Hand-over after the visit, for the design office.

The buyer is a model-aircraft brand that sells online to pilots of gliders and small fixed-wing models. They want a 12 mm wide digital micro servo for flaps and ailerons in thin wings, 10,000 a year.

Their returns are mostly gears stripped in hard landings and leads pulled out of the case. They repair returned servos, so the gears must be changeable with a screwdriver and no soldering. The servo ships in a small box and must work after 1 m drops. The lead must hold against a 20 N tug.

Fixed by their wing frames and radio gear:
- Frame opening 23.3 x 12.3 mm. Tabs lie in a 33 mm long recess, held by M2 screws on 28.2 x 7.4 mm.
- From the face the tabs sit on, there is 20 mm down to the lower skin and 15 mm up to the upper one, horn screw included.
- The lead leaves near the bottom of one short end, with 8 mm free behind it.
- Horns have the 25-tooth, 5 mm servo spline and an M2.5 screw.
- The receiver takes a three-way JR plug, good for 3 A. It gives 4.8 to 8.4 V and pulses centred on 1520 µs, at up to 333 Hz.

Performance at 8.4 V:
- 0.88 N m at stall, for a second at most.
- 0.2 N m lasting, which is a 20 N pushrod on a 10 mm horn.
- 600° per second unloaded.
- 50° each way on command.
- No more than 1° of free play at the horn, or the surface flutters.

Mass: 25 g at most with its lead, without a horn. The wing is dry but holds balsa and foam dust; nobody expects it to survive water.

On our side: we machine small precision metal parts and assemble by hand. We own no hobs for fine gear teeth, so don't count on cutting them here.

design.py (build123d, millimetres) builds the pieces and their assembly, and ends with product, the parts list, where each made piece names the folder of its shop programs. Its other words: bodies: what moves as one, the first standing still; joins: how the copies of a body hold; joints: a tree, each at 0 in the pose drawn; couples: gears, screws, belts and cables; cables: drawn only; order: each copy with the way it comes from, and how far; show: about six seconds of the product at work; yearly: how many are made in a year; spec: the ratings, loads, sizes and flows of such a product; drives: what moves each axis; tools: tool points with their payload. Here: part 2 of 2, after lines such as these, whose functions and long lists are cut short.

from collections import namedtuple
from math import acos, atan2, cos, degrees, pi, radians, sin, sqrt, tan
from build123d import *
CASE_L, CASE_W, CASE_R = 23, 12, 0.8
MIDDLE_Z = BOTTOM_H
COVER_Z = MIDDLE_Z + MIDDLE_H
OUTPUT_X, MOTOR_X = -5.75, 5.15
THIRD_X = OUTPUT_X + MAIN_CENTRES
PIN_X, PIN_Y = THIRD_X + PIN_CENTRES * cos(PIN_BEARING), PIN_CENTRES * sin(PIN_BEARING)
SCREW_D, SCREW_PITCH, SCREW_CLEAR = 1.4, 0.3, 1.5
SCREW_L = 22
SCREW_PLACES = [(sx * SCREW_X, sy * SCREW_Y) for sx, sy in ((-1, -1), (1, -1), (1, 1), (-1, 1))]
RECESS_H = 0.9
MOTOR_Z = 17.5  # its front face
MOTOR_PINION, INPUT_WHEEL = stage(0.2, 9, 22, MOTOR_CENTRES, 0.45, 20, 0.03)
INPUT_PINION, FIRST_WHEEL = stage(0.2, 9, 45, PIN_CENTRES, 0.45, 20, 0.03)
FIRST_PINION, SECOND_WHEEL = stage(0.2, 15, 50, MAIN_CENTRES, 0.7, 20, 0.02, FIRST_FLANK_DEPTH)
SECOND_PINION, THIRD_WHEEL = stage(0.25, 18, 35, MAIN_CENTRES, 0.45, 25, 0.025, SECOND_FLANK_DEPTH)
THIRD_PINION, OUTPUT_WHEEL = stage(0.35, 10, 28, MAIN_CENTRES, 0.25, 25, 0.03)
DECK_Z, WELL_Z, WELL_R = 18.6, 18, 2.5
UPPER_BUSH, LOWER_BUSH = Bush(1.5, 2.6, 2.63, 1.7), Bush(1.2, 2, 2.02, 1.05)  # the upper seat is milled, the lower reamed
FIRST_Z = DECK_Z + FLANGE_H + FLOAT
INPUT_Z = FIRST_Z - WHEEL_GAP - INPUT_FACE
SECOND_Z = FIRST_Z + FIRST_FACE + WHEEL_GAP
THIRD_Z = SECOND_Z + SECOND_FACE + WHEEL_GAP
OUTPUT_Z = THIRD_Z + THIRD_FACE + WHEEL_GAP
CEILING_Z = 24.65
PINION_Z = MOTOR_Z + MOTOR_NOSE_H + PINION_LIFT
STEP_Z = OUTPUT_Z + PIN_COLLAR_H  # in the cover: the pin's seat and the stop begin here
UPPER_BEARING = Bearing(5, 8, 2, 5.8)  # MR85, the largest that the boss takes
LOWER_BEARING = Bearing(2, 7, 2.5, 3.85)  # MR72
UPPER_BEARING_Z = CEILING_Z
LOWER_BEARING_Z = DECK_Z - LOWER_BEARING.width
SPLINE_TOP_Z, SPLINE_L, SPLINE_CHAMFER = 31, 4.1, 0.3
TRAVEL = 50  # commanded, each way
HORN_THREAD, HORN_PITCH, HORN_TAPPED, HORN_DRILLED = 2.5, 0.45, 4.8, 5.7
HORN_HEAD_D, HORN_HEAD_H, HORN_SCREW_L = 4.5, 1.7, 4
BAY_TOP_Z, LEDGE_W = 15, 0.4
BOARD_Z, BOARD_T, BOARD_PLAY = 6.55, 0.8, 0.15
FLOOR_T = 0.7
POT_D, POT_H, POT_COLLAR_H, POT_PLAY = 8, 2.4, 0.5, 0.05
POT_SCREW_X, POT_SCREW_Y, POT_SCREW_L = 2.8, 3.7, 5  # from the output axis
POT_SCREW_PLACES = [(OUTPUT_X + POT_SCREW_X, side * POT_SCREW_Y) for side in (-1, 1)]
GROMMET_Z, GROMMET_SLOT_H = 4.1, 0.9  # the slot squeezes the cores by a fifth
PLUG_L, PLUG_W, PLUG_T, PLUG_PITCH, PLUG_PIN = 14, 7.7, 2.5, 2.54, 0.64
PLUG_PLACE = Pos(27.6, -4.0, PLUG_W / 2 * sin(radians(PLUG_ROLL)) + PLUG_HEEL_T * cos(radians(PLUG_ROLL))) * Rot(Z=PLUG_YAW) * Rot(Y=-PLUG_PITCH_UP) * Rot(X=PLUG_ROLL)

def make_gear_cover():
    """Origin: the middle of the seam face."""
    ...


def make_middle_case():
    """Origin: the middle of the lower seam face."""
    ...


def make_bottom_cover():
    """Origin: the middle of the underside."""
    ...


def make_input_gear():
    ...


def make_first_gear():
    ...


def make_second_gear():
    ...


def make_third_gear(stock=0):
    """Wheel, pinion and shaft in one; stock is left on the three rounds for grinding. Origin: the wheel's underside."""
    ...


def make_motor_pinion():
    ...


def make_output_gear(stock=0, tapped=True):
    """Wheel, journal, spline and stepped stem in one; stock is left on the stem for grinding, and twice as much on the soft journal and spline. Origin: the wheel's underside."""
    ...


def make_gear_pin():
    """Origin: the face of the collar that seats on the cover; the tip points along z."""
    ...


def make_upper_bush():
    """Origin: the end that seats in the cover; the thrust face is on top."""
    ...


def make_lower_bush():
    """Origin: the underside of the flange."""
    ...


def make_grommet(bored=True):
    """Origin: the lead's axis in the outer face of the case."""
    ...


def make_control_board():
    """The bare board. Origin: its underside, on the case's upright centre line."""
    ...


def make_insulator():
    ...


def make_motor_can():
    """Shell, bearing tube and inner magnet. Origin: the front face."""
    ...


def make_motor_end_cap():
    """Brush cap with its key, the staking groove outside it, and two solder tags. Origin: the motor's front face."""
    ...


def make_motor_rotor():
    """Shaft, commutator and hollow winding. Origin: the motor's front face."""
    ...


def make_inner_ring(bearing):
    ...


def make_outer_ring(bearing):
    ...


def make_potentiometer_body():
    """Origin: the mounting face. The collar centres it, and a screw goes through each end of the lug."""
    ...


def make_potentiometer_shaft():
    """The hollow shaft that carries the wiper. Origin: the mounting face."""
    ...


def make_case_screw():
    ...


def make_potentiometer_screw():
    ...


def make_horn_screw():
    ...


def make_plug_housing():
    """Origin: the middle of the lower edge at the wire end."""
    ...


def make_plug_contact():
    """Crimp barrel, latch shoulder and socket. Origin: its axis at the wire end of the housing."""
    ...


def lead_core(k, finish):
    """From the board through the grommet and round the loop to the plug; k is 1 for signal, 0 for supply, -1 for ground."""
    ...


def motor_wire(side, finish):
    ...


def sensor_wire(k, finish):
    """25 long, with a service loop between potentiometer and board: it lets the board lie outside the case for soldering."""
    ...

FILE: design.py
if __name__ == "__main__":
    case_screw, pot_screw, contact = make_case_screw(), make_potentiometer_screw(), make_plug_contact()
    assembly = Compound(children=[
        Location((0, 0, MIDDLE_Z)) * make_middle_case(),  # Middle case-1
        Location((0, 0, COVER_Z)) * make_gear_cover(),  # Gear cover-1
        Location((0, 0, 0)) * make_bottom_cover(),  # Bottom cover-1
        *[Location((x, y, RECESS_H), (180, 0, 0)) * case_screw for x, y in SCREW_PLACES],  # Case screw
        Location((MOTOR_X, 0, MOTOR_Z)) * make_motor_can(),  # Motor can-1
        Location((MOTOR_X, 0, MOTOR_Z)) * make_motor_end_cap(),  # Motor end cap-1
        Location((MOTOR_X, 0, MOTOR_Z)) * make_motor_rotor(),  # Motor rotor-1
        Location((MOTOR_X, 0, PINION_Z)) * make_motor_pinion(),  # Motor pinion-1
        Location((PIN_X, PIN_Y, STEP_Z), (180, 0, 0)) * make_gear_pin(),  # Gear pin-1
        Location((PIN_X, PIN_Y, INPUT_Z)) * make_input_gear(),  # Input gear-1
        Location((THIRD_X, 0, FIRST_Z)) * make_first_gear(),  # First gear-1
        Location((OUTPUT_X, 0, SECOND_Z)) * make_second_gear(),  # Second gear-1
        Location((THIRD_X, 0, THIRD_Z)) * make_third_gear(),  # Third gear-1
        Location((THIRD_X, 0, CEILING_Z + UPPER_BUSH.length), (180, 0, 0)) * make_upper_bush(),  # Upper bush-1
        Location((THIRD_X, 0, DECK_Z)) * make_lower_bush(),  # Lower bush-1
        Location((OUTPUT_X, 0, OUTPUT_Z)) * make_output_gear(),  # Output gear-1
        Location((OUTPUT_X, 0, SPLINE_TOP_Z), (0, 0, 15)) * make_horn_screw(),  # Horn screw-1
        Location((OUTPUT_X, 0, UPPER_BEARING_Z)) * make_inner_ring(UPPER_BEARING),  # Upper bearing inner ring-1
        Location((OUTPUT_X, 0, UPPER_BEARING_Z)) * make_outer_ring(UPPER_BEARING),  # Upper bearing outer ring-1
        Location((OUTPUT_X, 0, LOWER_BEARING_Z)) * make_inner_ring(LOWER_BEARING),  # Lower bearing inner ring-1
        Location((OUTPUT_X, 0, LOWER_BEARING_Z)) * make_outer_ring(LOWER_BEARING),  # Lower bearing outer ring-1
        Location((OUTPUT_X, 0, BAY_TOP_Z)) * make_potentiometer_body(),  # Potentiometer body-1
        Location((OUTPUT_X, 0, BAY_TOP_Z)) * make_potentiometer_shaft(),  # Potentiometer shaft-1
        *[Location((x, y, BAY_TOP_Z - POT_H), (180, 0, 0)) * pot_screw for x, y in POT_SCREW_PLACES],  # Potentiometer screw
        Location((0, 0, BOARD_Z)) * make_control_board(),  # Control board-1
        Location((0, 0, FLOOR_T)) * make_insulator(),  # Insulator-1
        Location((-CASE_L / 2, 0, GROMMET_Z)) * make_grommet(),  # Grommet-1
        PLUG_PLACE * make_plug_housing(),  # Plug housing-1
        *[PLUG_PLACE * Location((0, k * PLUG_PITCH, PLUG_T / 2)) * contact for k in (1, 0, -1)],  # Plug contact
    ])

ALUMINIUM, GEAR_STEEL, BRONZE = "aluminium 6061-T6", "case-hardening steel 16MnCr5", "phosphor bronze"
MOTOR = "coreless DC motor 12 x 15, flatted shaft 0.8, 8.4 V, 22500 rpm, stall 6.8 mN m at 1.95 A"
POTENTIOMETER = "servo potentiometer 8 mm, 5k linear, 220 deg, hollow shaft with D bore 2, screw lug"
UPPER, LOWER = "ball bearing MR85, 5 x 8 x 2", "ball bearing MR72, 2 x 7 x 2.5"
PLUG = "JR servo plug, DC supply and signal connector 8.4 V 3 A, 3 ways at 2.54 mm"
CASE_SCREWS = [f"Case screw-{k}" for k in (1, 2, 3, 4)]
POT_SCREWS = [f"Potentiometer screw-{k}" for k in (1, 2)]
CONTACTS = [f"Plug contact-{k}" for k in (1, 2, 3)]
ABOVE, BELOW = [0, 0, 1], [0, 0, -1]


def hinge(name, body, x, z, y=0):
    return {"name": name, "type": "hinge", "on": "case", "moves": body, "at": [x, y, z], "axis": ABOVE}


def mesh(follows, drive, pinion, wheel, between):
    return {"follows": follows, "drive": drive, "ratio": -wheel.teeth / pinion.teeth, "between": between}


product = {
    "name": "Digital micro servo",
    "yearly": 10000,
    "pieces": {
        "Middle case": {"folder": "middle_case", "material": ALUMINIUM, "finish": "#e32c40 anodised aluminium"},
        "Gear cover": {"folder": "gear_cover", "material": ALUMINIUM, "finish": "#2e2f33 anodised aluminium"},
        "Bottom cover": {"folder": "bottom_cover", "material": ALUMINIUM, "finish": "#2e2f33 anodised aluminium"},
        "Motor pinion": {"folder": "motor_pinion", "material": GEAR_STEEL, "finish": "steel"},
        "Input gear": {"folder": "input_gear", "material": GEAR_STEEL, "finish": "steel"},
        "First gear": {"folder": "first_gear", "material": GEAR_STEEL, "finish": "steel"},
        "Second gear": {"folder": "second_gear", "material": GEAR_STEEL, "finish": "steel"},
        "Third gear": {"folder": "third_gear", "material": GEAR_STEEL, "finish": "steel"},
        "Output gear": {"folder": "output_gear", "material": GEAR_STEEL, "finish": "nickel"},
        "Gear pin": {"folder": "gear_pin", "material": "bearing steel 100Cr6", "finish": "steel"},
        "Upper bush": {"folder": "upper_bush", "material": BRONZE, "finish": "bronze"},
        "Lower bush": {"folder": "lower_bush", "material": BRONZE, "finish": "bronze"},
        "Grommet": {"folder": "grommet", "material": "TPE", "finish": "black rubber"},
        "Control board": {"folder": "control_board", "material": "FR4", "finish": "green plastic"},
        "Insulator": {"folder": "insulator", "material": "PET", "finish": "white plastic"},
        "Motor can": {"bought": MOTOR, "material": "steel, nickel plated", "finish": "nickel", "grams": 5.8},
        "Motor end cap": {"bought": MOTOR, "material": "PBT-GF30", "finish": "black plastic", "grams": 0.2},
        "Motor rotor": {"bought": MOTOR, "material": "copper", "finish": "copper", "grams": 1},
        "Potentiometer body": {"bought": POTENTIOMETER, "material": "PBT-GF30", "finish": "black plastic", "grams": 0.3},
        "Potentiometer shaft": {"bought": POTENTIOMETER, "material": "acetal (POM)", "finish": "white plastic", "grams": 0.03},
        "Upper bearing inner ring": {"bought": UPPER, "material": "bearing steel", "finish": "steel", "grams": 0.09},
        "Upper bearing outer ring": {"bought": UPPER, "material": "bearing steel", "finish": "steel", "grams": 0.16},
        "Lower bearing inner ring": {"bought": LOWER, "material": "bearing steel", "finish": "steel", "grams": 0.15},
        "Lower bearing outer ring": {"bought": LOWER, "material": "bearing steel", "finish": "steel", "grams": 0.3},
        "Case screw": {"bought": "pan head screw M1.4 x 22, head 2, cross recess PH00, with locking patch", "material": "steel", "finish": "nickel", "grams": 0.25,
                       "threads": [{"male": True, "d": SCREW_D, "pitch": SCREW_PITCH, "from": [0, 0, 0], "to": [0, 0, -SCREW_L]}]},
        "Potentiometer screw": {"bought": "pan head screw M1.4 x 5, head 2, cross recess PH00, with locking patch", "material": "steel", "finish": "nickel", "grams": 0.07,
                                "threads": [{"male": True, "d": SCREW_D, "pitch": SCREW_PITCH, "from": [0, 0, 0], "to": [0, 0, -POT_SCREW_L]}]},
        "Horn screw": {"bought": "pan head screw M2.5 x 4, JIS B1111, cross recess", "material": "steel", "finish": "blackened steel", "grams": 0.27,
                       "threads": [{"male": True, "d": HORN_THREAD, "pitch": HORN_PITCH, "from": [0, 0, 0], "to": [0, 0, -HORN_SCREW_L]}]},
        "Plug housing": {"bought": PLUG, "material": "PA6", "finish": "black plastic", "grams": 0.2},
        "Plug contact": {"bought": PLUG, "material": "phosphor bronze", "finish": "gold", "grams": 0.05},
    },
    "bodies": {
        "case": ["Middle case-1"],
        # The inner rings are a push fit against the shaft's shoulders and turn with it
        "output shaft": ["Output gear-1", "Horn screw-1", "Upper bearing inner ring-1", "Lower bearing inner ring-1", "Potentiometer shaft-1"],
        "third gear": ["Third gear-1"],
        "second gear": ["Second gear-1"],
        "first gear": ["First gear-1"],
        "input gear": ["Input gear-1"],
        "rotor": ["Motor rotor-1", "Motor pinion-1"],
    },
    "joins": [
        ["Motor pinion-1", "Motor rotor-1", "glue"],  # retaining compound; the flat carries the torque
        ["Gear pin-1", "Gear cover-1", "press"],
        ["Upper bush-1", "Gear cover-1", "press"],  # both bushes go in on a mandrel; the pivots allow for what their bores close after it
        ["Lower bush-1", "Middle case-1", "press"],
        ["Lower bearing outer ring-1", "Middle case-1", "press"],
        ["Upper bearing outer ring-1", "Gear cover-1", "press"],
        ["Potentiometer shaft-1", "Output gear-1", "press"],  # the flat keys it, one way only; it has no shoulder, so no thrust reaches the wiper
        ["Motor can-1", "Middle case-1", "glue"],
        ["Control board-1", "Middle case-1", "glue"],  # silicone on the ledge, which peels off for a repair
        ["Insulator-1", "Bottom cover-1", "glue"],  # self-adhesive
    ],
    "joints": [
        {**hinge("output", "output shaft", OUTPUT_X, UPPER_BEARING_Z), "range": [-TRAVEL, TRAVEL]},  # the controller's; the wheel meets the stop at STOP_TRAVEL
        hinge("third", "third gear", THIRD_X, THIRD_Z),
        hinge("second", "second gear", OUTPUT_X, SECOND_Z),  # it runs on the output shaft's stem; its turn is counted from the case
        hinge("first", "first gear", THIRD_X, FIRST_Z),  # it runs on the third gear's shaft; its turn is counted from the case
        hinge("input", "input gear", PIN_X, INPUT_Z, PIN_Y),
        hinge("motor", "rotor", MOTOR_X, MOTOR_Z),
    ],
    "couples": [
        mesh("third", "output", THIRD_PINION, OUTPUT_WHEEL, ["Third gear-1", "Output gear-1"]),
        mesh("second", "third", SECOND_PINION, THIRD_WHEEL, ["Second gear-1", "Third gear-1"]),
        mesh("first", "second", FIRST_PINION, SECOND_WHEEL, ["First gear-1", "Second gear-1"]),
        mesh("input", "first", INPUT_PINION, FIRST_WHEEL, ["Input gear-1", "First gear-1"]),
        mesh("motor", "input", MOTOR_PINION, INPUT_WHEEL, ["Motor pinion-1", "Input gear-1"]),
    ],
    # At 8.4 V: 6.8 mN m x 222 x 0.6 efficiency = 0.9 N m at stall, for a second at most; 22500 rpm / 222 = 608 degrees a second
    "drives": [{"joint": "output", "by": ["Motor can-1", "Motor rotor-1"], "rated": 0.2, "peak": 0.88, "speed": 600, "brake": False}],
    "tools": [{"on": "Output gear-1", "at": [OUTPUT_X + 10, 0, SPLINE_TOP_Z], "payload_kg": 2}],
    # Rails: VM, 4.8 to 8.4 V at 1.95 A peak, from the receiver by the red and brown cores (26 AWG, plug 3 A); +3V3 at 10 mA from regulator U2.
    # Command: 1520 us centre at 333 Hz, by the yellow core to controller U1.
    # Motor: MOSFET bridge Q1 to Q4 (high sides 30 V, 12 A, switched through Q5 and Q6; low sides 25 V, 5 A, rated for a 3 V gate), by the red and black wires.
    # Potentiometer: across +3V3 by the red and black wires, its wiper by the white wire to an analogue input of U1.
    # There is no brake or stop button; the drive stops when the supply is taken away.
    "cables": [
        lead_core(1, "#f7b000 plastic"), lead_core(0, "#dc2816 plastic"), lead_core(-1, "#5d3129 plastic"),
        motor_wire(-1, "red plastic"), motor_wire(1, "black plastic"),
        sensor_wire(0, "red plastic"), sensor_wire(1, "white plastic"), sensor_wire(2, "black plastic"),
    ],
    # The train is built in the gear cover, boss down, so that each gear goes onto an axle that already stands.
    # All teeth, journals, bores and thrust faces take lithium grease with PTFE (NLGI 1, 0.1 g in all) as each gear goes in.
    # The potentiometer takes its three wires before it is fitted; they and the lead are soldered to the board outside the case.
    # The grommet is on the lead by then, and follows the board in; the plug comes crimped on the lead
    "order": [
        {"put": ["Gear cover-1"]},
        {"put": ["Upper bearing outer ring-1", "Upper bearing inner ring-1"], "from": BELOW, "travel": 9},
        {"put": ["Upper bush-1"], "from": BELOW, "travel": 9},
        {"put": ["Gear pin-1"], "from": BELOW, "travel": 7},
        {"put": ["Output gear-1"], "from": BELOW, "travel": 15},
        {"put": ["Third gear-1"], "from": BELOW, "travel": 15},
        {"put": ["Second gear-1"], "from": BELOW, "travel": 11},
        {"put": ["First gear-1"], "from": BELOW, "travel": 9},
        {"put": ["Input gear-1"], "from": BELOW, "travel": 8},
        {"group": "middle", "steps": [{"put": ["Middle case-1"]},
                                      {"put": ["Lower bearing outer ring-1", "Lower bearing inner ring-1"], "from": ABOVE, "travel": 6},
                                      {"put": ["Lower bush-1"], "from": ABOVE, "travel": 4}]},
        {"put": ["@middle"], "from": BELOW, "travel": 9},
        {"group": "motor", "steps": [{"put": ["Motor can-1", "Motor end cap-1", "Motor rotor-1"]}, {"put": ["Motor pinion-1"], "from": ABOVE, "travel": 4}]},
        {"put": ["@motor"], "from": BELOW, "travel": 18},
        {"put": ["Potentiometer body-1", "Potentiometer shaft-1"], "from": BELOW, "travel": 16},
        {"put": POT_SCREWS, "from": BELOW, "travel": 18},
        {"put": ["Control board-1"], "from": BELOW, "travel": 8},
        {"put": ["Grommet-1"], "from": BELOW, "travel": 6},
        {"group": "bottom", "steps": [{"put": ["Bottom cover-1"]}, {"put": ["Insulator-1"], "from": ABOVE, "travel": 8}]},
        {"put": ["@bottom"], "from": BELOW, "travel": 8},
        {"put": CASE_SCREWS, "from": BELOW, "travel": 25},
        {"put": ["Horn screw-1"], "from": ABOVE, "travel": 6},
        {"put": ["Plug housing-1", *CONTACTS], "from": ABOVE, "travel": 10},
    ],
    "show": [
        {"move": {"output": TRAVEL}, "seconds": 1.2},
        {"move": {"output": -TRAVEL}, "seconds": 2},
        {"move": {"output": TRAVEL / 2}, "seconds": 1.4},
        {"move": {"output": -TRAVEL / 2}, "seconds": 0.8},
        {"move": {"output": 0}, "seconds": 0.6},
    ],
    "spec": {"grams": 20, "volts": 8.4, "watts": 16, "loads": [{"joint": "output", "newton_metres": 0.88}]},
}
